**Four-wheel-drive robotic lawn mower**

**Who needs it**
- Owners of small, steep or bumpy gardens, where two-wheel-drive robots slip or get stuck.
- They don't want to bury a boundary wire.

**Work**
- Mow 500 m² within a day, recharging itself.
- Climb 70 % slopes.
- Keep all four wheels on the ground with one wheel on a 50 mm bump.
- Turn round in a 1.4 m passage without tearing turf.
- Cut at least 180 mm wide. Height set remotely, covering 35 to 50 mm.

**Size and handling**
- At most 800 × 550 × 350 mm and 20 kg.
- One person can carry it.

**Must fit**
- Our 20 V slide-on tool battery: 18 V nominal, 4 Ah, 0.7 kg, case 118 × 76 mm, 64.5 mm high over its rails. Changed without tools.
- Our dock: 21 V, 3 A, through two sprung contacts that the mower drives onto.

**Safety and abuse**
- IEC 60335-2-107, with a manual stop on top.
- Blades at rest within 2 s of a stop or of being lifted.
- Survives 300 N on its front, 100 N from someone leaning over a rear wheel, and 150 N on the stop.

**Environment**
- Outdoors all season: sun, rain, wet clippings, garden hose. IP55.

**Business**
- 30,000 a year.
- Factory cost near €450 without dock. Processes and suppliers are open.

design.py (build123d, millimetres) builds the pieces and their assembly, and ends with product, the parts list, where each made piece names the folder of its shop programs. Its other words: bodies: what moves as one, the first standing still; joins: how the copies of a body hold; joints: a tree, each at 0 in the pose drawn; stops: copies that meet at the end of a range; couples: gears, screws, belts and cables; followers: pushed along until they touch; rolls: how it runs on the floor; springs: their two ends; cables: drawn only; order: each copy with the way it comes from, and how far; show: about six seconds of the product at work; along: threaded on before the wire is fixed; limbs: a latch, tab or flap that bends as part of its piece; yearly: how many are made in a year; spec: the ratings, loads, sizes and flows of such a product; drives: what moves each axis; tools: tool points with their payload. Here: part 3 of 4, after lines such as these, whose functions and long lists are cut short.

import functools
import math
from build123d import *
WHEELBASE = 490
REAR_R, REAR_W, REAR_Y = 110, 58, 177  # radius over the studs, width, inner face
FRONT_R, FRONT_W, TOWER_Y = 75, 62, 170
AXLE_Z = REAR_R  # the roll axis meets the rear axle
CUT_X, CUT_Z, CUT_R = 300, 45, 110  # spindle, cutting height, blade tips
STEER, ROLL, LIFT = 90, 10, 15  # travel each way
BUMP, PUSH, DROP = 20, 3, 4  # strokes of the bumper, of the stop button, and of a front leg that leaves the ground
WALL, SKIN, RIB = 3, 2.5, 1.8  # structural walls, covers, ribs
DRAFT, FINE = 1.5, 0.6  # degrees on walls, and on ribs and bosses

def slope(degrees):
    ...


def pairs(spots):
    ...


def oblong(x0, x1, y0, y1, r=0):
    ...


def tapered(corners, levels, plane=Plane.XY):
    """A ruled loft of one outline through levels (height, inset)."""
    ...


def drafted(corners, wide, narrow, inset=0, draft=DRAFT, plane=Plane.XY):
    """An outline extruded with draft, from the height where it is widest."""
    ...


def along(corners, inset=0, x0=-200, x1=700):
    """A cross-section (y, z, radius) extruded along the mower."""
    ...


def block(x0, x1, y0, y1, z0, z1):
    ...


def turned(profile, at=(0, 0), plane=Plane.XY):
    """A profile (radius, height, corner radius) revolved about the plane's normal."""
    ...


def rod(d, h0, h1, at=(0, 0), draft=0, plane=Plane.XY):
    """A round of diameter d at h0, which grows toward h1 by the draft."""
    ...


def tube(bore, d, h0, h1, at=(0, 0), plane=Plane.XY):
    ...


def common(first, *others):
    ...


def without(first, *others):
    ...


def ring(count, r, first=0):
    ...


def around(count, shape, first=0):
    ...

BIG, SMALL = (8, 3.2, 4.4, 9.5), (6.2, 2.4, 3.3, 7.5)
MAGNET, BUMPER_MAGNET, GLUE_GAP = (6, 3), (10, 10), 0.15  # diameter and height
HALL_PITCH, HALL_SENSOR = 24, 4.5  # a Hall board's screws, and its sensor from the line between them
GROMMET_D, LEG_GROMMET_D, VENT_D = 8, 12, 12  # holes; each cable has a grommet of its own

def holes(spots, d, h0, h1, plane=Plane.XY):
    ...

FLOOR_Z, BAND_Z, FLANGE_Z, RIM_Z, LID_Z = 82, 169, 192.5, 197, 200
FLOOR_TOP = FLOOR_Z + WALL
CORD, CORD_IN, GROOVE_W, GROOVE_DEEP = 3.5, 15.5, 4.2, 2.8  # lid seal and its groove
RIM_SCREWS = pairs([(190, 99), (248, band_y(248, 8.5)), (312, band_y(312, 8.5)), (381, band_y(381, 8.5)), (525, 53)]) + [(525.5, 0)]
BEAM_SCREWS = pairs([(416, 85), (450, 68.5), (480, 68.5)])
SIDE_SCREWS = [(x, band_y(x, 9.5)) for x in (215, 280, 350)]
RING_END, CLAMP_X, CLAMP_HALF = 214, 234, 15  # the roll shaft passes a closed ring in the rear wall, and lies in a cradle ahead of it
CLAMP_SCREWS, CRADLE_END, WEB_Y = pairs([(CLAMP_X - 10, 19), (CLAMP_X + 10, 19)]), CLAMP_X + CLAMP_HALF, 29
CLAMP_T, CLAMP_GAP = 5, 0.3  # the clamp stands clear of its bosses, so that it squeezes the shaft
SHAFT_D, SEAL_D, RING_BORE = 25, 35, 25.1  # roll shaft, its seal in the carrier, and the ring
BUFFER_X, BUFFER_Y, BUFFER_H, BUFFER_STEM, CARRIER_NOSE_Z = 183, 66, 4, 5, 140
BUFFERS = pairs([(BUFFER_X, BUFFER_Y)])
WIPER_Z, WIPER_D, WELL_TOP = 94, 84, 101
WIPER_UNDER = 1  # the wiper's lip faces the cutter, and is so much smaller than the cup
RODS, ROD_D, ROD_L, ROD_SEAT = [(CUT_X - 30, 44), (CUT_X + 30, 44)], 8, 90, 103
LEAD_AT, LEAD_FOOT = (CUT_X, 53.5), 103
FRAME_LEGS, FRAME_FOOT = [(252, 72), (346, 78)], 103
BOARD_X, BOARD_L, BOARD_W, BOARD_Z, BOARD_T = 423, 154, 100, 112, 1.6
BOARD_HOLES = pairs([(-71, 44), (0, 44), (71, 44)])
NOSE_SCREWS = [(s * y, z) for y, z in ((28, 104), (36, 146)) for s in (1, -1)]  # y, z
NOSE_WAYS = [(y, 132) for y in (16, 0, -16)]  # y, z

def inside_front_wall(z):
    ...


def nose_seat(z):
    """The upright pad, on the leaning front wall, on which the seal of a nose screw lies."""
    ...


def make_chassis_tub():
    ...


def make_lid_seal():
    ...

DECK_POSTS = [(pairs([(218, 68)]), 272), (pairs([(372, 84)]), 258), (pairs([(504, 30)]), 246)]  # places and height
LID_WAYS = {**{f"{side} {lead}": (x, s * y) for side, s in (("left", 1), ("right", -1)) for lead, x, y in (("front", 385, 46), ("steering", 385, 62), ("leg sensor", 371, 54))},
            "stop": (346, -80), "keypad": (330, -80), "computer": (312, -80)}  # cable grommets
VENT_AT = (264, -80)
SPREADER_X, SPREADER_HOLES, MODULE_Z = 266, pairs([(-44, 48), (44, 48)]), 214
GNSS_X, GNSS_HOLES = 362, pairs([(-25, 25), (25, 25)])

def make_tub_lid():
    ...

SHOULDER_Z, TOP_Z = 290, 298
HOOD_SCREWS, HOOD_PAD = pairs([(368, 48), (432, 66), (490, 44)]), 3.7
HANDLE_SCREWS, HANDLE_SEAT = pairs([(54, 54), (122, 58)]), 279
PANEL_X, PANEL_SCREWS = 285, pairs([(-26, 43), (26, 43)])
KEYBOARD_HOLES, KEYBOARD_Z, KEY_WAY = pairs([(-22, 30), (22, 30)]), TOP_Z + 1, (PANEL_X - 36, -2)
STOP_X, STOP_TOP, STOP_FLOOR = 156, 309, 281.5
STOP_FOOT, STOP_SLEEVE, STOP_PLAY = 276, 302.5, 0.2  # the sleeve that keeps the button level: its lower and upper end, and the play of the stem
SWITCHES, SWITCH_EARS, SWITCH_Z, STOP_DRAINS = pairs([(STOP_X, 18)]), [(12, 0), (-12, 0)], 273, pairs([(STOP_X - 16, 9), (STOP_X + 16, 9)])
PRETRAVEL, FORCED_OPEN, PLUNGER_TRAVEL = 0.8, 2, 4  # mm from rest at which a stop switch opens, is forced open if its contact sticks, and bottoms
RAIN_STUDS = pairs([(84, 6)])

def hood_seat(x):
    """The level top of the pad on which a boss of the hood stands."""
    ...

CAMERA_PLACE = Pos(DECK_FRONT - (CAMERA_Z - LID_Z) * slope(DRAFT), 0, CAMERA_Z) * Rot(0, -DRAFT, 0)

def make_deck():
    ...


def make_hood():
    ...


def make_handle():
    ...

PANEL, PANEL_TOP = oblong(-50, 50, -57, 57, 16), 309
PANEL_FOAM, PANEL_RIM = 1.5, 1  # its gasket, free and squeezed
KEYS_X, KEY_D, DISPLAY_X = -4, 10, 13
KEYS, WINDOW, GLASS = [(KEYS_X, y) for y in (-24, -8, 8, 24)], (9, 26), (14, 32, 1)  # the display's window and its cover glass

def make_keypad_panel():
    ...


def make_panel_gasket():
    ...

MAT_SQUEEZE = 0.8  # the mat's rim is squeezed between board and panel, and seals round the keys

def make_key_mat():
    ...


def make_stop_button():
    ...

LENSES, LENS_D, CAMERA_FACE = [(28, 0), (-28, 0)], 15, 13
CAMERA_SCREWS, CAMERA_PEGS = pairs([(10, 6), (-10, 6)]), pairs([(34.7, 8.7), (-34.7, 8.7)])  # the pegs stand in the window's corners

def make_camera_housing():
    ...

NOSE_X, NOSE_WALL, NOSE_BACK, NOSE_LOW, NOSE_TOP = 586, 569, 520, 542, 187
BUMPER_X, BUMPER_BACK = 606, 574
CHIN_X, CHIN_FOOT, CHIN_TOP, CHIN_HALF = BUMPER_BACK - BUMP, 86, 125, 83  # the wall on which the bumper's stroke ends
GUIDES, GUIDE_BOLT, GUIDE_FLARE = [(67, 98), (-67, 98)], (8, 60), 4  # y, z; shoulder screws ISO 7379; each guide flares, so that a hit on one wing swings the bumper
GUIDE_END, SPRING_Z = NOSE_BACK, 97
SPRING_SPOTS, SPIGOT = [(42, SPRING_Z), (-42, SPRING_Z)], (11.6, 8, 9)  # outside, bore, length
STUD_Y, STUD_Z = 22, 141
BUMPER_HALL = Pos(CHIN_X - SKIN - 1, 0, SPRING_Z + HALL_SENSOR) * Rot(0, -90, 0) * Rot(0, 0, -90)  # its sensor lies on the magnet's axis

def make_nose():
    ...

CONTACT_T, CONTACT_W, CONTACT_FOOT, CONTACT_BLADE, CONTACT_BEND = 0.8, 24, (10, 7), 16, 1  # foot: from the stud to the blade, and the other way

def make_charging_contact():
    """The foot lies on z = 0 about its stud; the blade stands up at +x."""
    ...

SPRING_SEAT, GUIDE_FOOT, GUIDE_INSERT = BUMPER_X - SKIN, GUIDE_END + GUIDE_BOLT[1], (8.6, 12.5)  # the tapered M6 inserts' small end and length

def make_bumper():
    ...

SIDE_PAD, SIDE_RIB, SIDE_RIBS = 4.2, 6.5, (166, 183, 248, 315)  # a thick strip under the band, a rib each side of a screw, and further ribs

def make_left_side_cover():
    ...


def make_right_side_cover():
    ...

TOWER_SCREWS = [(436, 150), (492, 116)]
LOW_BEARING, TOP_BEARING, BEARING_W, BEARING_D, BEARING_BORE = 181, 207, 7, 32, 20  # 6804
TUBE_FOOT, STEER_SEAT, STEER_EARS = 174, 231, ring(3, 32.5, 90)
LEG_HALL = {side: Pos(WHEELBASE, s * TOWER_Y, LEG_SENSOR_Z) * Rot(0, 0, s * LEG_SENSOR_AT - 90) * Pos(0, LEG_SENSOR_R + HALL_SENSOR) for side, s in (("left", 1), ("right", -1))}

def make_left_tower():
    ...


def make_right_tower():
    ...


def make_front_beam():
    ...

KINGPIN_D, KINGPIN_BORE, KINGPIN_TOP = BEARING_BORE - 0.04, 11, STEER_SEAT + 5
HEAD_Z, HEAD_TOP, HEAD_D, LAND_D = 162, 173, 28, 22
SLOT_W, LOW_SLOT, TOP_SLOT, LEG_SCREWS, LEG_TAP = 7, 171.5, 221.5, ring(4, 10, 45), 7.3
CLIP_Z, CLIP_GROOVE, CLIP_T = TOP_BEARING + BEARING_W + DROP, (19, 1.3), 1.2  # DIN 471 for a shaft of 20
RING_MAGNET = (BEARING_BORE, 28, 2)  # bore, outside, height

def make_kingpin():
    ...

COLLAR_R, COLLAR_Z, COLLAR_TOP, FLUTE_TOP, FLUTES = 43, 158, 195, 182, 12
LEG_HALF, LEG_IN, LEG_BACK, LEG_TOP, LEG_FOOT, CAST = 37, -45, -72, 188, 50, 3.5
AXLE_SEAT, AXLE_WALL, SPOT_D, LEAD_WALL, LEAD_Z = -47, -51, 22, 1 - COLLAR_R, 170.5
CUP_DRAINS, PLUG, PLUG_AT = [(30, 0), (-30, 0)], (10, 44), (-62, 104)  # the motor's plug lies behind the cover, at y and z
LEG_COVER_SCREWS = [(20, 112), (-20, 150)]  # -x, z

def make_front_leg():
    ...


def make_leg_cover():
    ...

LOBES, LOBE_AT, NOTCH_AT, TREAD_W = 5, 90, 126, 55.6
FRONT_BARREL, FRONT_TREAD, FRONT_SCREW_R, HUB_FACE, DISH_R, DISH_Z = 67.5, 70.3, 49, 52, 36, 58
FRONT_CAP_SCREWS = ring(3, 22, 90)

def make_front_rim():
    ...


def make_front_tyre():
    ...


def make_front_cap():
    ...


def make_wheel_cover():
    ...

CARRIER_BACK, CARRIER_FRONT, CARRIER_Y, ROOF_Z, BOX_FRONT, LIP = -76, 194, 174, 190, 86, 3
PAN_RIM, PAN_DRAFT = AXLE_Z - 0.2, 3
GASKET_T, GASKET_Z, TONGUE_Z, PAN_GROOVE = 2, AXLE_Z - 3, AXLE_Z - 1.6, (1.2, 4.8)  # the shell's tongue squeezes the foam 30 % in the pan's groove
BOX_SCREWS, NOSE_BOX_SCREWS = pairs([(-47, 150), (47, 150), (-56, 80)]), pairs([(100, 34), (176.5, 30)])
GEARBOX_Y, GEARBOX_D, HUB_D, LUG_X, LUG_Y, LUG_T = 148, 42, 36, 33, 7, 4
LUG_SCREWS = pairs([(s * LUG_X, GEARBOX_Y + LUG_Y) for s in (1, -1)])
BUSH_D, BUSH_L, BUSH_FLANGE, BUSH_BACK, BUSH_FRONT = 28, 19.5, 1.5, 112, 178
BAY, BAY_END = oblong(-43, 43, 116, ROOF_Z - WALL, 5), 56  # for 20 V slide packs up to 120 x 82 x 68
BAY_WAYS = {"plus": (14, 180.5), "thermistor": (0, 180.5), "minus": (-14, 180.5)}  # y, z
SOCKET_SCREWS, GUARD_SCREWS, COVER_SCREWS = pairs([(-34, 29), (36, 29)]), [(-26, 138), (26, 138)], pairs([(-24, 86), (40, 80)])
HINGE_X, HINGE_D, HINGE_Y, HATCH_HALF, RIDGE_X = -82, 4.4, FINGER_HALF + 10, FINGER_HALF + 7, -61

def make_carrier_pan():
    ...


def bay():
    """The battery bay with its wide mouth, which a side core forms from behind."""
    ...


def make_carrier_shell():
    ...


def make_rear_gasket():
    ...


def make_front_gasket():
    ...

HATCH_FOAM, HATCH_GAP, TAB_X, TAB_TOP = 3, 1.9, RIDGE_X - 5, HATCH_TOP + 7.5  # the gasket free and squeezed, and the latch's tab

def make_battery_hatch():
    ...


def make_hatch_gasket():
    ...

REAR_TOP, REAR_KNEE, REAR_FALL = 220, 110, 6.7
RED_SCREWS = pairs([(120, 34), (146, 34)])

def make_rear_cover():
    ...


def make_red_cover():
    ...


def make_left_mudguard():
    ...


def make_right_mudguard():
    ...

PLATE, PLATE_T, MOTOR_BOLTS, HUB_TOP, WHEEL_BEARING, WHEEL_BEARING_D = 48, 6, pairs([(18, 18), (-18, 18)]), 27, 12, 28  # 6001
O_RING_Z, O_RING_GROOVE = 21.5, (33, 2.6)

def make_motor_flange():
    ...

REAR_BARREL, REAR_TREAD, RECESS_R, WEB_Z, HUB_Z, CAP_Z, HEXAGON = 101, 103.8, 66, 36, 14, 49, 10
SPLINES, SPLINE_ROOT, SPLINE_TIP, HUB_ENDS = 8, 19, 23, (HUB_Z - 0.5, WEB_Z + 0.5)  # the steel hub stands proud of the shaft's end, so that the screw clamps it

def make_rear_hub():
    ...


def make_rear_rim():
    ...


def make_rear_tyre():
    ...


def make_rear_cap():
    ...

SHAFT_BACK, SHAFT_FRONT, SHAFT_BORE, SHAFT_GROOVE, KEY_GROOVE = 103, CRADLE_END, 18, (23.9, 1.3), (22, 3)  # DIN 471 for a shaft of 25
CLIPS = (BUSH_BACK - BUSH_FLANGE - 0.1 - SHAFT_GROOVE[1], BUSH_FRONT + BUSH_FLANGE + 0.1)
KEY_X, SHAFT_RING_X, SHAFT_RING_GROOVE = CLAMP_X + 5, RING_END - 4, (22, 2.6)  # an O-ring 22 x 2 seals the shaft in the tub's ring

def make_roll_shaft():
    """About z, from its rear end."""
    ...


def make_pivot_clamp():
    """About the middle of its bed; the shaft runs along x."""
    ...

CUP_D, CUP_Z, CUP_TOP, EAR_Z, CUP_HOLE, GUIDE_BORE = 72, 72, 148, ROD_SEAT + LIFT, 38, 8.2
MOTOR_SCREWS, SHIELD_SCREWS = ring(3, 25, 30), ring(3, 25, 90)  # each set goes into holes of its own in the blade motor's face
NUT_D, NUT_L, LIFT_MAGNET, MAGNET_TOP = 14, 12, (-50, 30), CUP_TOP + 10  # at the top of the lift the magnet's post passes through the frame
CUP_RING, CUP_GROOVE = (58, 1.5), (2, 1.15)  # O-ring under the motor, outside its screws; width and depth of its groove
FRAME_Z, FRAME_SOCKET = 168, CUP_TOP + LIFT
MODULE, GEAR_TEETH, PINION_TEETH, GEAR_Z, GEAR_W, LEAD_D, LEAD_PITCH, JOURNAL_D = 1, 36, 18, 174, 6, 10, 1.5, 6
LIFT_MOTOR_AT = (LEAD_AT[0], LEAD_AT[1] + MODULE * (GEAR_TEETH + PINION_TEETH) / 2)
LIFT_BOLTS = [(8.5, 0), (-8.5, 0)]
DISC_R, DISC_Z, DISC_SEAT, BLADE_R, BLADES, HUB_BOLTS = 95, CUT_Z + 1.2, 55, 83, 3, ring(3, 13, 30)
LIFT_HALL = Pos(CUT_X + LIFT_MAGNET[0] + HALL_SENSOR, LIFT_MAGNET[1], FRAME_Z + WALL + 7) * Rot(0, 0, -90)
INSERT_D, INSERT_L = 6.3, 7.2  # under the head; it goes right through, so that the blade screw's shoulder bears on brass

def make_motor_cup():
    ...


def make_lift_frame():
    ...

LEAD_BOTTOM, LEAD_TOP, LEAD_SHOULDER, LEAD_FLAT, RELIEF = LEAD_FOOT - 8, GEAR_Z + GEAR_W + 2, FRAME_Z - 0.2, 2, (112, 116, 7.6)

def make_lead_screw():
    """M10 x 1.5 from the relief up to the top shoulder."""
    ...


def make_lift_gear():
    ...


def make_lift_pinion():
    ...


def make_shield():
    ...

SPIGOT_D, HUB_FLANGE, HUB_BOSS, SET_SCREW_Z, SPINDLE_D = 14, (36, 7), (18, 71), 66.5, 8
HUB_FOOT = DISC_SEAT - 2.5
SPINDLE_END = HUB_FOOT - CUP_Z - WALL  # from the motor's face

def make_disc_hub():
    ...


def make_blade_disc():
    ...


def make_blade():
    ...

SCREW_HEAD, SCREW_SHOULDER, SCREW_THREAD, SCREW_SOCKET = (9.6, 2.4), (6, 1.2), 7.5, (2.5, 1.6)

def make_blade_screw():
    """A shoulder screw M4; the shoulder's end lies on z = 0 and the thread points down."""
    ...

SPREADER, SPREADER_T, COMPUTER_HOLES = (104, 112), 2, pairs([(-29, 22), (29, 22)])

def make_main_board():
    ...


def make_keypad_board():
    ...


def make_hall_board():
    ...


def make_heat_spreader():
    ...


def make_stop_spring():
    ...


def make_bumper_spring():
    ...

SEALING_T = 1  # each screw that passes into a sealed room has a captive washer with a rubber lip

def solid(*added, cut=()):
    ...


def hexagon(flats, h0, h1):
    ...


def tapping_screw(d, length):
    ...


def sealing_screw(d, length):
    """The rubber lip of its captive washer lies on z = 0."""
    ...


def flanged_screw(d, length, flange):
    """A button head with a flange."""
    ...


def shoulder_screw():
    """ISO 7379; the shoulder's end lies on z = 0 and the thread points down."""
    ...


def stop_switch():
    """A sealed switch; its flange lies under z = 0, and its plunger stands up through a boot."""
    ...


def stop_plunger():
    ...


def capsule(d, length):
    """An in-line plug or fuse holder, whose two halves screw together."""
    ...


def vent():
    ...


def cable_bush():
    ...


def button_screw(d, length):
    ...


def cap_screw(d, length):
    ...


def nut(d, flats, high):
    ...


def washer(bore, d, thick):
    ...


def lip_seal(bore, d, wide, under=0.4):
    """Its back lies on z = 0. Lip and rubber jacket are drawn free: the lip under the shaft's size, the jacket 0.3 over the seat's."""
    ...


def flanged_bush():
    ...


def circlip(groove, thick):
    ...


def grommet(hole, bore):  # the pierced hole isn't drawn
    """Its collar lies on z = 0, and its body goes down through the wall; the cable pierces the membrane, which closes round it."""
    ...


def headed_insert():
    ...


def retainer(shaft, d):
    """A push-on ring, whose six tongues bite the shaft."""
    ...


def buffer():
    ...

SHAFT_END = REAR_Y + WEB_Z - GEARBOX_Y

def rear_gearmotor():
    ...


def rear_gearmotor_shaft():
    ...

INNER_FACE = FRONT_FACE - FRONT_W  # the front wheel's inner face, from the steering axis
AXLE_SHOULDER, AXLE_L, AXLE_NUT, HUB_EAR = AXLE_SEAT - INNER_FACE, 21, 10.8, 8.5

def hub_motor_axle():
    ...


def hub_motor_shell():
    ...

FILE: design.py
def steering_gearmotor():
    ears = around(3, drafted(oblong(20, 37, -5, 5, 4), 0, 3, 0, 0), 90)
    return solid(turned([(13, 0), (26, 0), (26, 24), (24, 24), (24, 40, 2), (0, 40), (0, 15), (6.1, 15), (6.1, 7.5), (13, 7.5)]), *ears, cut=holes(STEER_EARS, BIG[2], -1, 4))


def steering_output():
    top = KINGPIN_TOP - STEER_SEAT
    return solid(rod(12, top + 1, 15), rod(20, top + 0.3, 7.3), block(0.02 - SLOT_W / 2, SLOT_W / 2 - 0.02, -9, 9, -2, top + 1))


def blade_motor():
    pilot = CUP_HOLE / 2 - 0.1
    profile = [(4.1, -SKIN), (pilot - 0.6, -SKIN), (pilot, 0.6 - SKIN), (pilot, 0), (31.5, 0), (31.5, 56), (28, 62), (0, 62), (0, 30), (4.1, 30)]
    return solid(turned(profile), cut=holes(MOTOR_SCREWS + SHIELD_SCREWS, 4, -1, 11))


def blade_motor_shaft():
    return solid(rod(SPINDLE_D, SPINDLE_END, 30), cut=[block(3.5, 5, -5, 5, -30, -3), rod(4, SPINDLE_END - 1, SPINDLE_END + 12)])


def lift_gearmotor():
    return solid(turned([(2.1, 2.5), (3.5, 2.5), (3.5, 0), (12.5, 0), (12.5, -19), (12.2, -19), (12.2, -58), (0, -58), (0, -8), (2.1, -8)]), cut=holes(LIFT_BOLTS, 3, -7, 1))


def lift_gearmotor_shaft():
    return solid(rod(4, -8, LEAD_TOP - FRAME_Z), cut=[block(1.5, 3, -3, 3, GEAR_Z - FRAME_Z, 20)])


PACK_BACK, PACK_FRONT, PACK_Z, PACK_TOP, RAIL_Z, PACK_BLADES = -67, 51, 118.5, 176, 179, (10, 0, -10)


def battery_pack():
    """A 20 V slide pack: a case, a tower with a groove each side, and slots for the contact blades: plus, thermistor and minus."""
    case = tapered(oblong(PACK_BACK, PACK_FRONT, -38, 38, 8), [(PACK_Z, 3), (PACK_Z + 3, 0), (PACK_TOP - 3, 0), (PACK_TOP, 3)])
    tower = along([(-18, PACK_TOP - 1), (18, PACK_TOP - 1), (18, RAIL_Z), (22, RAIL_Z), (22, 183), (-22, 183), (-22, RAIL_Z), (-18, RAIL_Z)], 0, PACK_BACK + 6, 36)
    return solid(case, tower, block(PACK_BACK - 2, PACK_BACK + 2, -14, 14, 156, 171), cut=[block(20, 37, y - 0.55, y + 0.55, 177, 184) for y in PACK_BLADES])


def battery_socket():
    shoe = without(common(block(-44, 50, -35, 35, PACK_TOP + 0.3, ROOF_Z), bay()), block(-45, 36, -18.3, 18.3, 170, 183.3), block(-45, 36, -22.3, 22.3, RAIL_Z, 183.3))
    return solid(shoe, *[block(22, 37, y - 0.5, y + 0.5, 177.5, 182.5) for y in PACK_BLADES], cut=holes(SOCKET_SCREWS, 4, 178.5, ROOF_Z))


def stereo_camera():
    back = -SKIN - 3
    return solid(drafted(oblong(-43, 43, -16, 16, 3), -SKIN, back, 0, 0, Plane.YZ), block(back - 6, back, -40, -16, -10, 10), block(back - 6, back, 16, 40, -10, 10),
                 *holes(LENSES, 14, -SKIN, CAMERA_FACE - SKIN - 0.5, Plane.YZ), cut=holes(CAMERA_SCREWS, SMALL[2], back - 1, 0, Plane.YZ))


def vision_computer():
    return solid(drafted(oblong(-34, 34, -27, 27, 3), 0, 8, 0, 0), block(-20, 20, -16, 16, 8, 11), cut=holes(COMPUTER_HOLES, 3, -1, 9))


def gnss_module():
    return solid(drafted(oblong(-30, 30, -30, 30, 3), 0, BOARD_T, 0, 0), drafted(oblong(-18, 18, -18, 18, 4), BOARD_T, 8, 0, 0), drafted(oblong(-12.5, 12.5, -12.5, 12.5, 3), 8, 12, 0, 0),
                 cut=holes(GNSS_HOLES, SMALL[2], -1, 3))


# ================================================================ where the copies stand
UP, AHEAD, ASTERN, TO_LEFT = Rot(180, 0, 0), Rot(0, 90, 0), Rot(0, -90, 0), Rot(-90, 0, 0)  # where a copy's z axis then points: down, +x, -x, +y
SIDES = {"left": Rot(0, 0, 0), "right": Rot(0, 0, 180)}
LEGS = {side: Pos(WHEELBASE, 0, 0) * turn * Pos(0, TOWER_Y, 0) for side, turn in SIDES.items()}
FRONT_WHEELS = {side: leg * Pos(0, INNER_FACE, FRONT_R) * TO_LEFT for side, leg in LEGS.items()}
REAR_WHEELS = {side: turn * Pos(0, REAR_Y, AXLE_Z) * TO_LEFT for side, turn in SIDES.items()}
DRIVES = {side: turn * Pos(0, GEARBOX_Y, AXLE_Z) * TO_LEFT for side, turn in SIDES.items()}
SPINDLE, PANEL_PLACE = Pos(CUT_X, 0, 0), Pos(PANEL_X, 0, TOP_Z)
PIVOTS = [SPINDLE * Rot(0, 0, k * 360 / BLADES) * Pos(BLADE_R, 0, 0) for k in range(BLADES)]
SPREADER_PLACE, GNSS_PLACE, BOARD_PLACE = Pos(SPREADER_X, 0, MODULE_Z), Pos(GNSS_X, 0, MODULE_Z), Pos(BOARD_X, 0, BOARD_Z)
HALL_PLACES = {"bumper": BUMPER_HALL, "lift": LIFT_HALL, **{f"{side} leg": place for side, place in LEG_HALL.items()}}
SWITCH_PLACES = {side: Pos(*spot, SWITCH_Z) for side, spot in zip(SIDES, SWITCHES)}
FUSE_PLACE, FUSE = Pos(73.5, BAY_WAYS["plus"][0], 128), (11, 36)
CONTACTS = [Pos(NOSE_WALL, s * STUD_Y, STUD_Z) * AHEAD * Rot(0, 0, -90 * s) for s in (1, -1)]
PINION_PLACE = Pos(*LIFT_MOTOR_AT, 0)


def at(spots, z, turn=Location(), frame=Location()):
    return [frame * Pos(x, y, z) * turn for x, y in spots]


def facing(spots, x, turn, frame=Location()):
    return [frame * Pos(x, y, z) * turn for y, z in spots]


def each(frames, places):
    return {side: [frame * place for place in places] for side, frame in frames.items()}


def sided(name, frames, places):
    return {f"{side} {name}": found for side, found in each(frames, places).items()}


PLACES = {
    "Screw": {
        "handle": at(HANDLE_SCREWS, HANDLE_SEAT - WALL, UP), "towers": at(pairs(TOWER_SCREWS), LID_Z, UP), "frame": at(FRAME_LEGS, FRAME_FOOT + WALL),
        **sided("steering", LEGS, at(STEER_EARS, STEER_SEAT + 3)), "guards": at(pairs(GUARD_SCREWS), ROOF_Z + WALL), "cover": at(COVER_SCREWS, ROOF_Z + WALL),
        "stop": at([(STOP_X, 0)], STOP_FOOT - 1, UP)},
    "Sealing screw": {
        "deck": [place for spots, top in DECK_POSTS for place in at(spots, top - WALL, UP)], "carrier": at(BOX_SCREWS + NOSE_BOX_SCREWS, AXLE_Z + WALL),
        "nose": [Pos(nose_seat(z), y, z) * ASTERN for y, z in NOSE_SCREWS]},
    "Long screw": {
        "rim": at(RIM_SCREWS + BEAM_SCREWS, FLANGE_Z, UP), "lugs": at(LUG_SCREWS, AXLE_Z + LUG_T), "clamp": at(CLAMP_SCREWS, AXLE_Z + CLAMP_T),
        "left side": at(SIDE_SCREWS, BAND_Z - SIDE_PAD, UP), "right side": at([(x, -y) for x, y in SIDE_SCREWS], BAND_Z - SIDE_PAD, UP)},
    "Small screw": {
        "hood": [Pos(x, y, hood_seat(x) - HOOD_PAD) * UP for x, y in HOOD_SCREWS], "panel": at(PANEL_SCREWS, -SKIN, UP, PANEL_PLACE),
        "keypad": at(KEYBOARD_HOLES, KEYBOARD_Z + BOARD_T, frame=Pos(PANEL_X, 0, 0)), "board": at(BOARD_HOLES, BOARD_T, frame=BOARD_PLACE),
        **sided("sensor", HALL_PLACES, at([(HALL_PITCH / 2, 0), (-HALL_PITCH / 2, 0)], BOARD_T)), **sided("switch", SWITCH_PLACES, at(SWITCH_EARS, -3, UP)),
        "modules": at(SPREADER_HOLES, SPREADER_T, frame=SPREADER_PLACE) + at(GNSS_HOLES, BOARD_T, frame=GNSS_PLACE),
        "camera": facing(CAMERA_SCREWS, -SKIN - 3, ASTERN, CAMERA_PLACE), "red": at(RED_SCREWS, REAR_TOP - SKIN, UP),
        **sided("cap", FRONT_WHEELS, at(FRONT_CAP_SCREWS, DISH_Z - SKIN, UP))},
    "Button screw M4": {
        **sided("leg", LEGS, at(LEG_SCREWS, COLLAR_Z, UP)), **sided("rim", FRONT_WHEELS, at(ring(LOBES, FRONT_SCREW_R, NOTCH_AT), HUB_FACE + WALL)),
        **sided("cover", FRONT_WHEELS, at(ring(LOBES, FRONT_SCREW_R, LOBE_AT), 0, UP)), "disc": at(HUB_BOLTS, DISC_SEAT - WALL, UP, SPINDLE),
        "hub": at([(CUT_X, 0)], HUB_FOOT - 1, UP)},
    "Spindle screw": {"motor": at(MOTOR_SCREWS, CUP_Z, UP, SPINDLE), "shield": at(SHIELD_SCREWS, CUP_Z - SKIN, UP, SPINDLE)},
    "Button screw M3": {
        **sided("cover", LEGS, [Pos(-u, LEG_BACK, z) * Rot(90, 0, 0) for u, z in LEG_COVER_SCREWS]), "lift": at(LIFT_BOLTS, FRAME_Z + WALL, frame=PINION_PLACE),
        "computer": at(COMPUTER_HOLES, 0, UP, SPREADER_PLACE), "contacts": [place * Pos(0, 0, CONTACT_T) for place in CONTACTS], "rain": at(RAIN_STUDS, TOP_Z)},
    "Nut M3": {"contacts": [place * Pos(0, 0, -SKIN - 2.4) for place in CONTACTS], "rain": at(RAIN_STUDS, TOP_Z - SKIN - 2.4)},
    "Gearbox bolt": each(DRIVES, at(MOTOR_BOLTS, -4, UP)),
    "Large washer": {"stop": at([(STOP_X, 0)], STOP_FOOT - 1), "hub": at([(CUT_X, 0)], HUB_FOOT - 1)},
    "Grommet": {"lid": at(LID_WAYS.values(), LID_Z), "nose": [Pos(inside_front_wall(z), y, z) * ASTERN for y, z in NOSE_WAYS], "bay": facing(BAY_WAYS.values(), BAY_END + WALL + 1.6, AHEAD)},
    "Hall board": {name: [place] for name, place in HALL_PLACES.items()},
    "Kingpin bearing inner": each(LEGS, [Pos(0, 0, LOW_BEARING), Pos(0, 0, TOP_BEARING)]),
    "Kingpin bearing outer": each(LEGS, [Pos(0, 0, LOW_BEARING), Pos(0, 0, TOP_BEARING)]),
}


def places(piece):
    return [place for found in PLACES[piece].values() for place in found]


def named(piece, *groups):
    """The names of those copies of a piece that stand in the given groups."""
    order = [group for group, found in PLACES[piece].items() for _ in found]
    return [f"{piece}-{k}" for k, group in enumerate(order, 1) if group in groups]


def every(piece, count):
    return [f"{piece}-{k}" for k in range(1, count + 1)]


def copies(shape, where):
    return [place * shape for place in (where.values() if isinstance(where, dict) else where)]


def moved(frames, *moves):
    return [functools.reduce(lambda a, b: a * b, moves, frame) for frame in frames.values()]


if __name__ == "__main__":
    here = Location()
    assembly = Compound(children=[
        here * make_chassis_tub(),  # Chassis tub-1
        Pos(0, 0, RIM_Z - GROOVE_DEEP) * make_lid_seal(),  # Lid seal-1
        here * make_tub_lid(),  # Tub lid-1
        here * make_deck(),  # Deck-1
        here * make_hood(),  # Hood-1

        here * make_handle(),  # Handle-1
        PANEL_PLACE * make_keypad_panel(),  # Keypad panel-1
        PANEL_PLACE * Pos(0, 0, (PANEL_RIM - PANEL_FOAM) / 2) * make_panel_gasket(),  # Panel gasket-1
        PANEL_PLACE * Pos(0, 0, MAT_SQUEEZE / 2) * make_key_mat(),  # Key mat-1
        Pos(PANEL_X, 0, KEYBOARD_Z) * make_keypad_board(),  # Keypad board-1
        Pos(PANEL_X + DISPLAY_X, 0, PANEL_TOP - GLASS[2]) * solid(drafted(oblong(-GLASS[0] / 2, GLASS[0] / 2, -GLASS[1] / 2, GLASS[1] / 2, 1), 0, GLASS[2], 0, 0)),  # Display glass-1
        *copies(stop_switch(), SWITCH_PLACES),  # Stop switch
        *copies(stop_plunger(), SWITCH_PLACES),  # Stop plunger
        Pos(STOP_X, 0, 0) * make_stop_button(),  # Stop button-1
        Pos(STOP_X, 0, STOP_FLOOR) * make_stop_spring(),  # Stop spring-1
        CAMERA_PLACE * make_camera_housing(),  # Camera housing-1
        CAMERA_PLACE * stereo_camera(),  # Stereo camera-1
        *copies(solid(rod(LENS_D, 0, 1.1)), facing(LENSES, CAMERA_FACE, AHEAD, CAMERA_PLACE)),  # Lens glass
        here * make_nose(),  # Nose-1
        *copies(make_charging_contact(), CONTACTS),  # Charging contact
        here * make_bumper(),  # Bumper-1
        *copies(make_bumper_spring(), facing(SPRING_SPOTS, CHIN_X, AHEAD)),  # Bumper spring
        *copies(solid(rod(GUIDE_INSERT[0], -GUIDE_INSERT[1], 0, draft=1), cut=[rod(6, -20, 1)]), facing(GUIDES, GUIDE_FOOT, ASTERN)),  # Bumper insert
        *copies(shoulder_screw(), facing(GUIDES, GUIDE_FOOT, ASTERN)),  # Shoulder screw
        Pos(BUMPER_BACK + 0.5, 0, SPRING_Z) * AHEAD * solid(rod(BUMPER_MAGNET[0], 0, BUMPER_MAGNET[1])),  # Bumper magnet-1
        Pos(*VENT_AT, LID_Z) * vent(),  # Vent-1
        here * make_left_side_cover(),  # Left side cover-1
        here * make_right_side_cover(),  # Right side cover-1
        BOARD_PLACE * make_main_board(),  # Main board-1
        *copies(make_hall_board(), places("Hall board")),  # Hall board
        SPREADER_PLACE * make_heat_spreader(),  # Heat spreader-1
        SPREADER_PLACE * Pos(0, 0, SPREADER_T) * vision_computer(),  # Vision computer-1
        GNSS_PLACE * gnss_module(),  # Satellite module-1
        here * make_front_beam(),  # Front beam-1
        here * make_left_tower(),  # Left tower-1
        here * make_right_tower(),  # Right tower-1
        *copies(make_kingpin(), LEGS),  # Kingpin
        *copies(washer(BEARING_BORE, 23.8, BEARING_W), places("Kingpin bearing inner")),  # Kingpin bearing inner
        *copies(washer(24.2, BEARING_D, BEARING_W), places("Kingpin bearing outer")),  # Kingpin bearing outer
        *copies(lip_seal(LAND_D, BEARING_D, 5), moved(LEGS, Pos(0, 0, TUBE_FOOT + 5), UP)),  # Kingpin seal
        *copies(circlip(CLIP_GROOVE[0], CLIP_T), moved(LEGS, Pos(0, 0, CLIP_Z), Rot(0, 0, 90))),  # Kingpin circlip
        *copies(washer(*RING_MAGNET), moved(LEGS, Pos(0, 0, CLIP_Z + CLIP_T))),  # Ring magnet
        *copies(steering_gearmotor(), moved(LEGS, Pos(0, 0, STEER_SEAT))),  # Steering gearmotor
        *copies(steering_output(), moved(LEGS, Pos(0, 0, STEER_SEAT))),  # Steering output
        *copies(make_front_leg(), LEGS),  # Front leg
        *copies(make_leg_cover(), LEGS),  # Leg cover
        *copies(grommet(LEG_GROMMET_D, 8), moved(LEGS, Pos(0, LEAD_WALL, LEAD_Z), Rot(90, 0, 0))),  # Leg grommet
        *copies(capsule(*PLUG), moved(LEGS, Pos(0, *PLUG_AT))),  # Motor plug
        *copies(hub_motor_axle(), FRONT_WHEELS),  # Hub motor axle
        *copies(hub_motor_shell(), FRONT_WHEELS),  # Hub motor shell
        *copies(nut(12, 18, AXLE_NUT), moved(LEGS, Pos(0, AXLE_WALL - AXLE_NUT, FRONT_R), TO_LEFT)),  # Axle nut
        *copies(make_front_rim(), FRONT_WHEELS),  # Front rim
        *copies(make_front_tyre(), FRONT_WHEELS),  # Front tyre
        *copies(make_front_cap(), moved(FRONT_WHEELS, Pos(0, 0, FRONT_W))),  # Front cap
        *copies(make_wheel_cover(), FRONT_WHEELS),  # Wheel cover
        Pos(SHAFT_BACK, 0, AXLE_Z) * AHEAD * make_roll_shaft(),  # Roll shaft-1
        *copies(flanged_bush(), [Pos(BUSH_BACK, 0, AXLE_Z) * AHEAD, Pos(BUSH_FRONT, 0, AXLE_Z) * ASTERN]),  # Roll bush
        *copies(circlip(SHAFT_GROOVE[0], 1.2), [Pos(x + 0.05, 0, AXLE_Z) * AHEAD * Rot(0, 0, 90) for x in CLIPS]),  # Shaft circlip
        Pos(CARRIER_FRONT - 1, 0, AXLE_Z) * ASTERN * lip_seal(SHAFT_D, SEAL_D, 5),  # Shaft seal-1
        Pos(SHAFT_RING_X, 0, AXLE_Z) * AHEAD * solid(Solid.make_torus(SHAFT_RING_GROOVE[0] / 2 + 1, 1)),  # Shaft O-ring-1
        *copies(cable_bush(), [Pos(SHAFT_BACK, 0, AXLE_Z) * AHEAD, Pos(SHAFT_FRONT, 0, AXLE_Z) * ASTERN]),  # Cable bush
        Pos(CLAMP_X, 0, AXLE_Z) * make_pivot_clamp(),  # Pivot clamp-1
        *copies(buffer(), at(BUFFERS, CARRIER_NOSE_Z)),  # Roll buffer
        here * make_carrier_pan(),  # Carrier pan-1
        here * make_carrier_shell(),  # Carrier shell-1
        Pos(0, 0, GASKET_Z - 0.3) * make_rear_gasket(),  # Rear gasket-1
        *copies(make_front_gasket(), [Pos(0, 0, GASKET_Z - 0.3), Pos(0, 0, TONGUE_Z + 0.3) * UP]),  # Front gasket
        here * make_battery_hatch(),  # Battery hatch-1
        Pos(CARRIER_BACK + LIP, 0, AXLE_Z) * Rot(0, DRAFT, 0) * Plane.YZ.offset(-HATCH_GAP).location * make_hatch_gasket(),  # Hatch gasket-1
        here * battery_socket(),  # Battery socket-1
        here * battery_pack(),  # Battery pack-1
        FUSE_PLACE * capsule(*FUSE),  # Fuse holder-1
        here * make_rear_cover(),  # Rear cover-1
        here * make_red_cover(),  # Red cover-1
        here * make_left_mudguard(),  # Left mudguard-1
        here * make_right_mudguard(),  # Right mudguard-1
        *copies(make_motor_flange(), DRIVES),  # Motor flange
        *copies(rear_gearmotor(), DRIVES),  # Rear gearmotor
        *copies(rear_gearmotor_shaft(), DRIVES),  # Rear gearmotor shaft
        *copies(washer(12, 17.1, 8), moved(DRIVES, Pos(0, 0, WHEEL_BEARING))),  # Wheel bearing inner
        *copies(washer(17.7, WHEEL_BEARING_D, 8), moved(DRIVES, Pos(0, 0, WHEEL_BEARING))),  # Wheel bearing outer
        *copies(lip_seal(12, WHEEL_BEARING_D, 7), moved(DRIVES, Pos(0, 0, HUB_TOP), UP)),  # Wheel seal
        *copies(solid(Solid.make_torus(O_RING_GROOVE[0] / 2 + 1, 1)), moved(DRIVES, Pos(0, 0, O_RING_Z))),  # Flange O-ring
        *copies(make_rear_hub(), REAR_WHEELS),  # Rear hub
        *copies(make_rear_rim(), REAR_WHEELS),  # Rear rim
        *copies(make_rear_tyre(), REAR_WHEELS),  # Rear tyre
        *copies(make_rear_cap(), moved(REAR_WHEELS, Pos(0, 0, CAP_Z))),  # Rear cap
        *copies(washer(6.4, 18, 1.6), moved(REAR_WHEELS, Pos(0, 0, HUB_ENDS[1]))),  # Wheel washer
        *copies(button_screw(6, 16), moved(REAR_WHEELS, Pos(0, 0, HUB_ENDS[1] + 1.6))),  # Wheel screw
        SPINDLE * make_motor_cup(),  # Motor cup-1
        SPINDLE * Pos(0, 0, CUP_Z + WALL - CUP_GROOVE[1] + CUP_RING[1] / 2) * solid(Solid.make_torus(sum(CUP_RING) / 2, CUP_RING[1] / 2)),  # Cup O-ring-1
        SPINDLE * Pos(0, 0, WELL_TOP) * UP * lip_seal(CUP_D, WIPER_D, WELL_TOP - WIPER_Z, WIPER_UNDER),  # Wiper seal-1
        *copies(solid(turned([(0, 0), (3.2, 0), (4, 0.8), (4, ROD_L - 0.8), (3.2, ROD_L), (0, ROD_L)])), at(RODS, FLOOR_TOP)),  # Guide rod
        here * make_lift_frame(),  # Lift frame-1
        Pos(*LEAD_AT, 0) * make_lead_screw(),  # Lead screw-1
        Pos(*LEAD_AT, CUP_TOP) * solid(tube(LEAD_D, NUT_D, -NUT_L, 0)),  # Lift nut-1
        Pos(*LEAD_AT, GEAR_Z) * make_lift_gear(),  # Lift gear-1
        PINION_PLACE * Pos(0, 0, GEAR_Z) * make_lift_pinion(),  # Lift pinion-1
        Pos(*LEAD_AT, GEAR_Z + GEAR_W) * retainer(JOURNAL_D, 15.3),  # Gear retainer-1
        PINION_PLACE * Pos(0, 0, GEAR_Z + GEAR_W) * retainer(4, 11.5),  # Pinion retainer-1
        PINION_PLACE * Pos(0, 0, FRAME_Z) * lift_gearmotor(),  # Lift gearmotor-1
        PINION_PLACE * Pos(0, 0, FRAME_Z) * lift_gearmotor_shaft(),  # Lift gearmotor shaft-1
        SPINDLE * Pos(0, 0, CUP_Z + WALL) * blade_motor(),  # Blade motor-1
        SPINDLE * Pos(0, 0, CUP_Z + WALL) * blade_motor_shaft(),  # Blade motor shaft-1
        SPINDLE * make_disc_hub(),  # Disc hub-1
        SPINDLE * Pos(SPINDLE_D / 2 - 0.5 + 5, 0, SET_SCREW_Z) * AHEAD * solid(rod(4, -5, 0), cut=[hexagon(2, -2, 1)]),  # Set screw-1
        SPINDLE * make_shield(),  # Shield-1
        SPINDLE * make_blade_disc(),  # Blade disc-1
        *copies(headed_insert(), [pivot * Pos(0, 0, DISC_Z) for pivot in PIVOTS]),  # Blade insert
        *copies(make_blade(), [pivot * Pos(0, 0, CUT_Z) for pivot in PIVOTS]),  # Blade
        *copies(make_blade_screw(), [pivot * Pos(0, 0, DISC_Z) * UP for pivot in PIVOTS]),  # Blade screw
        *copies(tapping_screw(3.9, 13), places("Screw")),  # Screw
        *copies(tapping_screw(3.9, 16), places("Long screw")),  # Long screw
        *copies(sealing_screw(3.9, 13), places("Sealing screw")),  # Sealing screw
        *copies(flanged_screw(4, 10, 9), at(SOCKET_SCREWS, ROOF_Z)),  # Socket screw
        *copies(tapping_screw(2.9, 9.5), places("Small screw")),  # Small screw
        *copies(button_screw(4, 10), places("Button screw M4")),  # Button screw M4
        *copies(flanged_screw(4, 12, 9.4), places("Spindle screw")),  # Spindle screw
        *copies(button_screw(3, 8), places("Button screw M3")),  # Button screw M3
        *copies(nut(3, 5.5, 2.4), places("Nut M3")),  # Nut M3
        *copies(cap_screw(4, 10), places("Gearbox bolt")),  # Gearbox bolt
        *copies(washer(4.3, 12, 1), places("Large washer")),  # Large washer
        *copies(grommet(GROMMET_D, 6.2), places("Grommet")),  # Grommet
        SPINDLE * Pos(*LIFT_MAGNET, MAGNET_TOP - MAGNET[1]) * solid(rod(MAGNET[0], 0, MAGNET[1])),  # Magnet-1
    ])


# ================================================================ the product
LIGHT, GREY, DARK, BLACK, ORANGE, SIGNAL = "#858586 plastic", "#666667 plastic", "#3f3f41 plastic", "#242425 plastic", "#f4661a plastic", "#ea2a45 plastic"
X, Y, Z = (1, 0, 0), (0, 1, 0), (0, 0, 1)
BACK, RIGHT, DOWN = (-1, 0, 0), (0, -1, 0), (0, 0, -1)
BOTH = (("left", 1, 1), ("right", 2, -1))  # side, number of its copies, sign of y


def made(name, material, finish, **more):
    return {name: {"folder": name.lower().replace(" ", "_"), "material": material, "finish": finish, **more}}


def tapped(d, pitch, spots, z0, z1):
    return [{"male": False, "d": d, "pitch": pitch, "from": [x, y, z0], "to": [x, y, z1]} for x, y in spots]


def threaded(d, pitch, length):
    return [{"male": True, "d": d, "pitch": pitch, "from": [0, 0, 0], "to": [0, 0, -length]}]


def stainless(name, grams, **more):
    return {"bought": name, "material": "stainless steel 304", "finish": "stainless steel", "grams": grams, **more}


def rubber(name, grams, material="rubber NBR"):
    return {"bought": name, "material": material, "finish": "black rubber", "grams": grams}


REAR_DRIVE = "brushless geared motor 42 mm, 18 V 40 W, 80:1, Hall sensors"
HUB_DRIVE = "brushless geared hub motor 18 V 30 W, 40:1, Hall sensors"
STEER_DRIVE = "flat geared DC motor 18 V 15 W, 200:1, with absolute magnetic encoder"
BLADE_DRIVE = "brushless motor 18 V 100 W with built-in driver that brakes on its input and on loss of supply, two sealed 608 bearings"
KINGPIN_BEARING = "sealed ball bearing 6804-2RS, 20 x 32 x 7"
LIFT_DRIVE = "geared DC motor 25 mm, 18 V 4 W, 34:1, with two-channel Hall encoder"
STOP_SWITCH = ("sealed plunger switch IP67, 30 V 0.1 A, normally closed, positive opening; "
               f"opens {PRETRAVEL} mm (+-0.2 mm) from rest, forced open by {FORCED_OPEN} mm, total travel {PLUNGER_TRAVEL} mm")

pieces = {
    **made("Chassis tub", "PP-GF30", GREY), **made("Lid seal", "silicone", "#d8d8d8 rubber"), **made("Tub lid", "PP-GF30", GREY),
    **made("Deck", "ASA", LIGHT), **made("Hood", "ASA", ORANGE), **made("Handle", "ASA", GREY), **made("Keypad panel", "ASA", "#ececec plastic"),
    **made("Panel gasket", "foam", "black rubber"), **made("Key mat", "silicone", "#d8d8d8 rubber"), **made("Stop button", "ASA", SIGNAL), **made("Stop spring", "stainless steel 304", "stainless steel"),
    **made("Camera housing", "ASA", DARK), **made("Nose", "ASA", DARK), **made("Charging contact", "brass C260", "nickel"),
    **made("Bumper", "ASA", GREY), **made("Bumper spring", "stainless steel 304", "stainless steel"),
    **made("Left side cover", "ASA", GREY), **made("Right side cover", "ASA", GREY),
    **made("Main board", "FR4", "green"), **made("Keypad board", "FR4", "green"), **made("Hall board", "FR4", "green"), **made("Heat spreader", "aluminium 5052-H32", "aluminium"),
    **made("Front beam", "PA6-GF30", BLACK), **made("Left tower", "ASA", LIGHT), **made("Right tower", "ASA", LIGHT), **made("Kingpin", "stainless steel 303", "stainless steel"),
    **made("Front leg", "aluminium A380", "#666667 paint"), **made("Leg cover", "ASA", GREY),
    **made("Front rim", "PP-GF30", "#555556 plastic"), **made("Front tyre", "TPE", "#4b4b4c rubber"), **made("Front cap", "ASA", ORANGE), **made("Wheel cover", "PP", DARK),
    **made("Roll shaft", "stainless steel 304", "stainless steel"), **made("Pivot clamp", "PA6-GF30", BLACK),
    **made("Carrier pan", "PP-GF30", DARK), **made("Carrier shell", "PP-GF30", DARK), **made("Rear gasket", "foam", "black rubber"), **made("Front gasket", "foam", "black rubber"),
    **made("Battery hatch", "ASA", GREY), **made("Hatch gasket", "foam", "black rubber"), **made("Rear cover", "ASA", GREY), **made("Red cover", "ASA", SIGNAL),
    **made("Left mudguard", "PP", GREY), **made("Right mudguard", "PP", GREY), **made("Motor flange", "aluminium A380", "aluminium"),
    **made("Rear hub", "sintered stainless steel", "stainless steel"), **made("Rear rim", "PP-GF30", GREY), **made("Rear tyre", "TPE", "#4b4b4c rubber"), **made("Rear cap", "ASA", ORANGE),
    **made("Motor cup", "PA6-GF30", BLACK), **made("Lift frame", "PA6-GF30", BLACK),
    **made("Lead screw", "stainless steel 303", "stainless steel", threads=[{"male": True, "d": LEAD_D, "pitch": LEAD_PITCH, "from": [0, 0, RELIEF[1]], "to": [0, 0, LEAD_SHOULDER]}]),
    **made("Lift gear", "acetal (POM)", "#e8e6dc plastic"), **made("Lift pinion", "PA6", BLACK), **made("Disc hub", "aluminium 6061-T6", "aluminium"),
    **made("Shield", "PP", BLACK), **made("Blade disc", "PA6-GF30", BLACK), **made("Blade", "stainless steel 420", "stainless steel"),
    **made("Blade screw", "stainless steel 304", "stainless steel", threads=threaded(4, 0.7, SCREW_THREAD)),
    "Stereo camera": {"bought": "sealed stereo camera module 5 V 1 W, baseline 56 mm", "finish": "black plastic", "grams": 45},
    "Lens glass": {"bought": "cover glass 15 x 1.1", "material": "glass", "finish": "clear", "grams": 0.5},
    "Display glass": {"bought": "cover glass 32 x 14 x 1", "material": "glass", "finish": "clear", "grams": 1.1},
    "Stop switch": {"bought": STOP_SWITCH, "finish": "black plastic", "grams": 5}, "Stop plunger": {"bought": STOP_SWITCH, "finish": "#e8e6dc plastic", "grams": 0.3},
    "Motor plug": {"bought": "keyed in-line plug and socket IP67, 3 poles of 5 A and 5 for signals", "finish": "black plastic", "grams": 7},
    "Fuse holder": {"bought": "in-line fuse holder with a 30 A fuse", "finish": "black plastic", "grams": 8},
    "Vent": {"bought": "push-in breather IP67 with an ePTFE membrane, for a 12 mm hole", "material": "PA6", "finish": "black plastic", "grams": 1},
    "Cable bush": {"bought": "push-in cable bush for an 18 mm hole", "material": "PA6", "finish": "black plastic", "grams": 0.7},
    "Vision computer": {"bought": "conformal-coated vision computer module 5 V 6 W", "finish": "aluminium", "grams": 70, "threads": tapped(3, 0.5, COMPUTER_HOLES, 0, 8)},
    "Satellite module": {"bought": "conformal-coated RTK satellite and radio module 5 V 1 W with patch antenna on a ground plane", "finish": "#c8b48c plastic", "grams": 65},
    "Battery pack": {"bought": "20 V slide-on tool battery, 18 V 4 Ah lithium-ion, with protection board, thermistor and latch", "finish": BLACK, "grams": 700},
    "Battery socket": {"bought": "keyed rail socket for 20 V slide-on packs, 30 A, with blades for plus, minus and thermistor", "finish": BLACK, "grams": 55, "threads": tapped(4, 0.7, SOCKET_SCREWS, ROOF_Z - WALL, 178.5)},
    "Rear gearmotor": {"bought": REAR_DRIVE, "finish": "zinc steel", "grams": 680},
    "Rear gearmotor shaft": {"bought": REAR_DRIVE, "finish": "steel", "grams": 60, "threads": tapped(6, 1, [(0, 0)], SHAFT_END, SHAFT_END - 15)},
    "Hub motor axle": {"bought": HUB_DRIVE, "finish": "steel", "grams": 520,
                       "threads": [{"male": True, "d": 12, "pitch": 1.25, "from": [0, 0, AXLE_SHOULDER], "to": [0, 0, AXLE_SHOULDER - AXLE_L]}]},
    "Hub motor shell": {"bought": HUB_DRIVE, "finish": "aluminium", "grams": 430,
                        "threads": tapped(4, 0.7, ring(LOBES, FRONT_SCREW_R, NOTCH_AT), HUB_FACE, HUB_FACE - HUB_EAR) + tapped(4, 0.7, ring(LOBES, FRONT_SCREW_R, LOBE_AT), SKIN, SKIN + HUB_EAR)},
    "Steering gearmotor": {"bought": STEER_DRIVE, "finish": "zinc steel", "grams": 390}, "Steering output": {"bought": STEER_DRIVE, "finish": "steel", "grams": 25},
    "Blade motor": {"bought": BLADE_DRIVE, "finish": "aluminium", "grams": 700, "threads": tapped(4, 0.7, MOTOR_SCREWS + SHIELD_SCREWS, 0, 11)},
    "Blade motor shaft": {"bought": BLADE_DRIVE, "finish": "steel", "grams": 19, "threads": tapped(4, 0.7, [(0, 0)], SPINDLE_END, SPINDLE_END + 12)},
    "Lift gearmotor": {"bought": LIFT_DRIVE, "finish": "zinc steel", "grams": 98, "threads": tapped(3, 0.5, LIFT_BOLTS, 0, -7)},
    "Lift gearmotor shaft": {"bought": LIFT_DRIVE, "finish": "steel", "grams": 3},
    "Kingpin bearing inner": {"bought": KINGPIN_BEARING, "finish": "steel", "grams": 6}, "Kingpin bearing outer": {"bought": KINGPIN_BEARING, "finish": "steel", "grams": 12},
    "Wheel bearing inner": {"bought": "BEARING 6001"}, "Wheel bearing outer": {"bought": "BEARING 6001"},
    "Kingpin seal": rubber("lip seal 22 x 32 x 5", 4), "Shaft seal": rubber("lip seal 25 x 35 x 5", 5), "Wheel seal": rubber("lip seal 12 x 28 x 7", 5),
    "Wiper seal": rubber("wiper seal 72 x 84 x 7", 14), "Grommet": rubber("membrane cable grommet for an 8 mm hole", 0.3, "rubber EPDM"),
    "Leg grommet": rubber("split cable grommet for a 12 mm hole", 0.6, "rubber EPDM"), "Roll buffer": rubber("push-in buffer 12 x 4 for a 5 mm hole", 0.6, "rubber EPDM"),
    "Flange O-ring": {"bought": "ORING 33x2"}, "Cup O-ring": {"bought": "ORING 58x1.5"}, "Shaft O-ring": {"bought": "ORING 22x2"},
    "Sealing screw": stainless("thread-forming screw 3.9 x 13 with a captive EPDM sealing washer", 1.7, threads=threaded(3.9, -1.3, 13 - SEALING_T)),
    "Socket screw": stainless("flanged button screw M4 x 10 with a captive EPDM sealing ring", 1.4, threads=threaded(4, 0.7, 10)),
    "Spindle screw": stainless("flanged button screw ISO 7380-2 M4 x 12", 1.7, threads=threaded(4, 0.7, 12)),
    "Shoulder screw": stainless("shoulder screw ISO 7379 8 x 60, M6, black stainless", 31, finish="blackened steel", threads=threaded(6, 1, 11)),
    "Roll bush": {"bought": "flanged polymer plain bearing 25 x 28 x 21", "material": "acetal (POM)", "finish": "#e8e6dc plastic", "grams": 4},
    "Kingpin circlip": {"bought": "circlip DIN 471 20 x 1.2", "material": "spring steel", "finish": "blackened steel", "grams": 1.3, "flexible": True},
    "Shaft circlip": {"bought": "circlip DIN 471 25 x 1.2", "material": "spring steel", "finish": "blackened steel", "grams": 1.9, "flexible": True},
    "Large washer": stainless("large washer ISO 7093 for M4", 0.8), "Wheel washer": stainless("large washer ISO 7093 for M6", 2.8),
    "Guide rod": {"bought": "ISO2338 8x90"}, "Magnet": {"bought": "MAGNET 6x3"}, "Bumper magnet": {"bought": "MAGNET 10x10"},
    "Ring magnet": {"bought": "epoxy-coated neodymium ring magnet 28 x 20 x 2, N35, magnetised along its axis", "finish": "black plastic", "grams": 4.5},
    "Lift nut": {"bought": "knurled heat-set insert M10 x 12, 14 across", "finish": "brass", "grams": 8.5, "threads": tapped(LEAD_D, LEAD_PITCH, [(0, 0)], 0, -NUT_L)},
    "Bumper insert": {"bought": "tapered knurled heat-set insert M6 x 12.5, 9 across", "finish": "brass", "grams": 4, "threads": tapped(6, 1, [(0, 0)], 0, -GUIDE_INSERT[1])},
    "Blade insert": {"bought": "headed knurled heat-set insert M4 x 8.2, counterbored", "finish": "brass", "grams": 1.3, "threads": tapped(4, 0.7, [(0, 0)], 1, INSERT_L + 1)},
    **{f"{wheel} retainer": {"bought": f"push-on retaining ring for a {d} mm shaft", "material": "spring steel", "finish": "blackened steel", "grams": 0.2, "flexible": True}
       for wheel, d in (("Gear", JOURNAL_D), ("Pinion", 4))},
    **{name: {"bought": size, "finish": "stainless steel"} for name, size in (
        ("Screw", "TAPPING 3.9x13"), ("Long screw", "TAPPING 3.9x16"), ("Small screw", "TAPPING 2.9x9.5"), ("Button screw M4", "ISO7380 M4x10"),
        ("Button screw M3", "ISO7380 M3x8"), ("Nut M3", "ISO4032 M3"), ("Gearbox bolt", "ISO4762 M4x10"), ("Wheel screw", "ISO7380 M6x16"),
        ("Axle nut", "ISO4032 M12x1.25"), ("Set screw", "ISO4026 M4x5"))},
}


def one(n, *names):
    return [f"{name}-{n}" for name in names]


bodies = {
    "main body": ["Chassis tub-1"],
    "carrier": one(1, "Carrier pan", "Carrier shell", "Rear gasket", "Battery socket", "Fuse holder", "Rear cover", "Red cover", "Left mudguard", "Right mudguard", "Shaft seal")
    + [copy for n in (1, 2) for copy in one(n, "Front gasket", "Roll bush", "Roll buffer", "Motor flange", "Rear gearmotor", "Wheel bearing outer", "Wheel seal", "Flange O-ring")]
    + named("Screw", "guards", "cover") + named("Sealing screw", "carrier") + named("Long screw", "lugs") + named("Small screw", "red") + every("Socket screw", 4) + every("Gearbox bolt", 8)
    + named("Grommet", "bay"),
    "hatch": ["Battery hatch-1", "Hatch gasket-1"], "battery": ["Battery pack-1"],
    "carriage": one(1, "Motor cup", "Cup O-ring", "Lift nut", "Blade motor", "Shield", "Magnet") + every("Spindle screw", 6),
    "disc": one(1, "Blade motor shaft", "Disc hub", "Set screw", "Blade disc") + every("Blade insert", BLADES) + every("Blade screw", BLADES) + named("Button screw M4", "disc", "hub")
    + named("Large washer", "hub"),
    **{f"blade {n}": [f"Blade-{n}"] for n in range(1, BLADES + 1)},
    "lead screw": one(1, "Lead screw", "Lift gear", "Gear retainer"), "pinion": one(1, "Lift pinion", "Lift gearmotor shaft", "Pinion retainer"),
    "bumper": ["Bumper-1", "Bumper magnet-1"] + every("Bumper insert", 2) + every("Shoulder screw", 2),
    "stop button": ["Stop button-1"] + named("Screw", "stop") + named("Large washer", "stop"),
}
HATCH_SWING = round(180 + math.degrees(math.atan((CARRIER_BACK + LIP + (PAN_RIM - FLOOR_Z) * slope(PAN_DRAFT) - HINGE_X) / (AXLE_Z - FLOOR_Z))), 1)  # it lies against the pan
joints = [
    {"name": "chassis roll", "type": "hinge", "on": "main body", "moves": "carrier", "at": [BUSH_FRONT, 0, AXLE_Z], "axis": X, "range": [-ROLL, ROLL],
     "holds_by": "load", "lifted": True},  # in use uneven ground swings it; on a level floor it takes lifting the mower
    {"name": "cutting height", "type": "slide", "on": "main body", "moves": "carriage", "at": [*RODS[0], EAR_Z], "axis": Z, "range": [-LIFT, LIFT]},
    {"name": "blade disc", "type": "hinge", "on": "carriage", "moves": "disc", "at": [CUT_X, 0, CUP_Z], "axis": Z},
    *[{"name": f"blade {n}", "type": "hinge", "on": "disc", "moves": f"blade {n}", "at": [*tuple(pivot.position)[:2], CUT_Z], "axis": Z} for n, pivot in enumerate(PIVOTS, 1)],
    {"name": "lead screw", "type": "hinge", "on": "main body", "moves": "lead screw", "at": [*LEAD_AT, FRAME_Z], "axis": Z},
    {"name": "lift pinion", "type": "hinge", "on": "main body", "moves": "pinion", "at": [*LIFT_MOTOR_AT, FRAME_Z], "axis": Z},
    {"name": "bumper", "type": "slide", "on": "main body", "moves": "bumper", "at": [CHIN_X, *GUIDES[0]], "axis": BACK, "range": [0, BUMP]},
    {"name": "stop button", "type": "slide", "on": "main body", "moves": "stop button", "at": [STOP_X, 0, STOP_FLOOR], "axis": DOWN, "range": [0, PUSH]},
    {"name": "hatch", "type": "hinge", "on": "carrier", "moves": "hatch", "at": [HINGE_X, 0, AXLE_Z], "axis": RIGHT, "range": [0, HATCH_SWING], "after": {"latch": 6},
     "holds_by": ["Battery hatch-1", "Carrier shell-1"]},
    {"name": "battery", "type": "slide", "on": "carrier", "moves": "battery", "at": [0, 0, RAIL_Z], "axis": BACK, "range": [0, 140], "comes_out": True,
     "after": {"latch": 6, "hatch": 180}},  # the pack's own latch clicks into the socket, and its sprung contacts grip three blades; neither is drawn
]
joins = [
    ["Wiper seal-1", "Chassis tub-1", "press"], *[[copy, "Chassis tub-1", "press"] for copy in every("Guide rod", 2) + named("Grommet", "nose")],
    ["Lift nut-1", "Motor cup-1", "press"], ["Lift gear-1", "Lead screw-1", "press"], ["Lift pinion-1", "Lift gearmotor shaft-1", "press"],
    *[[copy, "Blade disc-1", "press"] for copy in every("Blade insert", BLADES)], *[[copy, "Bumper-1", "press"] for copy in every("Bumper insert", 2)],
    *[[copy, "Camera housing-1", "glue"] for copy in every("Lens glass", 2)], ["Display glass-1", "Keypad panel-1", "glue"],
    *[[copy, "Carrier shell-1", "press"] for copy in every("Roll buffer", 2) + named("Grommet", "bay")], *[[copy, "Tub lid-1", "press"] for copy in named("Grommet", "lid") + ["Vent-1"]],
    *[[copy, "Roll shaft-1", "press"] for copy in every("Cable bush", 2)],
    ["Bumper magnet-1", "Bumper-1", "glue"], ["Magnet-1", "Motor cup-1", "glue"],  # either pole may face a sensor: the controller takes the field's size
    ["Hatch gasket-1", "Battery hatch-1", "glue"], ["Pivot clamp-1", "Roll shaft-1", "clamp"],
    ["Gear retainer-1", "Lead screw-1", "clamp"], ["Pinion retainer-1", "Lift gearmotor shaft-1", "clamp"],
    *[[copy, "Roll shaft-1", "snap"] for copy in every("Shaft circlip", 2)],
]
drives = [
    {"joint": "cutting height", "by": one(1, "Lift gearmotor", "Lift gearmotor shaft"), "rated": 80, "peak": 160, "speed": 3},
    {"joint": "blade disc", "by": one(1, "Blade motor", "Blade motor shaft"), "rated": 0.3, "peak": 0.6, "speed": 2800 * 6},
]
stops = [
    {"joint": "chassis roll", "at": ROLL, "between": ["Roll buffer-1", "Chassis tub-1"]}, {"joint": "chassis roll", "at": -ROLL, "between": ["Roll buffer-2", "Chassis tub-1"]},
    {"joint": "cutting height", "at": -LIFT, "between": ["Motor cup-1", "Chassis tub-1"]}, {"joint": "cutting height", "at": LIFT, "between": ["Motor cup-1", "Lift frame-1"]},
    {"joint": "bumper", "at": 0, "between": ["Shoulder screw-1", "Nose-1"]}, {"joint": "bumper", "at": BUMP, "between": ["Bumper-1", "Nose-1"]},
    {"joint": "stop button", "at": 0, "between": [*named("Large washer", "stop"), "Deck-1"]}, {"joint": "stop button", "at": PUSH, "between": ["Stop button-1", "Deck-1"]},
    {"joint": "hatch", "at": 0, "between": ["Hatch gasket-1", "Carrier shell-1"]}, {"joint": "hatch", "at": HATCH_SWING, "between": ["Battery hatch-1", "Carrier pan-1"]},
    {"joint": "battery", "at": 0, "between": ["Battery pack-1", "Battery socket-1"]},
]

for side, n, s in BOTH:
    bodies[f"{side} rear wheel"] = one(n, "Rear gearmotor shaft", "Wheel bearing inner", "Rear hub", "Rear rim", "Rear tyre", "Rear cap", "Wheel washer", "Wheel screw")
    bodies[f"{side} swivel"], bodies[f"{side} plunger"] = [f"Steering output-{n}"] + named("Kingpin bearing inner", side), [f"Stop plunger-{n}"]
    bodies[f"{side} leg"] = (one(n, "Kingpin", "Kingpin circlip", "Ring magnet", "Front leg", "Leg cover", "Leg grommet", "Motor plug", "Hub motor axle", "Axle nut")
                             + named("Button screw M4", f"{side} leg") + named("Button screw M3", f"{side} cover"))
    bodies[f"{side} front wheel"] = (one(n, "Hub motor shell", "Front rim", "Front tyre", "Front cap", "Wheel cover") + named("Button screw M4", f"{side} rim", f"{side} cover")
                                     + named("Small screw", f"{side} cap"))
    joints += [
        {"name": f"{side} rear drive", "type": "hinge", "on": "carrier", "moves": f"{side} rear wheel", "at": [0, s * REAR_Y, AXLE_Z], "axis": Y},
        {"name": f"{side} steering", "type": "hinge", "on": "main body", "moves": f"{side} swivel", "at": [WHEELBASE, s * TOWER_Y, LID_Z], "axis": Z, "range": [-STEER, STEER]},
        {"name": f"{side} leg drop", "type": "slide", "on": f"{side} swivel", "moves": f"{side} leg", "at": [WHEELBASE, s * TOWER_Y, LID_Z], "axis": DOWN, "range": [0, DROP],
         "holds_by": "load", "lifted": True},
        {"name": f"{side} plunger", "type": "slide", "on": "main body", "moves": f"{side} plunger", "at": [*SWITCHES[n - 1], SWITCH_Z], "axis": DOWN, "range": [0, PLUNGER_TRAVEL]},
        {"name": f"{side} front drive", "type": "hinge", "on": f"{side} leg", "moves": f"{side} front wheel", "at": [WHEELBASE, s * TOWER_Y, FRONT_R], "axis": Y}]
    drives += [  # the wheels have no brakes: their drivers short the windings
        {"joint": f"{side} rear drive", "by": one(n, "Rear gearmotor", "Rear gearmotor shaft"), "rated": 5, "peak": 10, "speed": 43 * 6},
        {"joint": f"{side} steering", "by": one(n, "Steering gearmotor", "Steering output"), "rated": 4, "peak": 8, "speed": 90},
        {"joint": f"{side} front drive", "by": one(n, "Hub motor axle", "Hub motor shell"), "rated": 3.5, "peak": 7, "speed": 64 * 6}]
    joins += [[*one(n, a, b), how] for a, b, how in (
        ("Rear rim", "Rear hub", "overmould"), ("Rear tyre", "Rear rim", "overmould"), ("Front tyre", "Front rim", "overmould"), ("Rear cap", "Rear rim", "snap"),
        ("Kingpin circlip", "Kingpin", "snap"), ("Ring magnet", "Kingpin", "glue"), ("Leg grommet", "Front leg", "press"),
        ("Wheel bearing outer", "Motor flange", "press"), ("Wheel bearing inner", "Rear gearmotor shaft", "press"), ("Wheel seal", "Motor flange", "press"))]
    joins += [[copy, "Front beam-1", "press"] for copy in named("Kingpin bearing outer", side) + [f"Kingpin seal-{n}"]]
    low, top = named("Kingpin bearing inner", side)
    stops += [{"joint": f"{side} leg drop", "at": 0, "between": [f"Kingpin-{n}", low]}, {"joint": f"{side} leg drop", "at": DROP, "between": [f"Kingpin circlip-{n}", top]}]
    stops += [{"joint": f"{side} plunger", "at": end, "between": one(n, "Stop plunger", "Stop switch")} for end in (0, PLUNGER_TRAVEL)]


def put(what, way=None, travel=30, **more):
    return {"put": [what] if isinstance(what, str) else what, **({"from": way, "travel": travel} if way else {}), **more}


def group(name, *steps):
    return {"group": name, "steps": list(steps)}
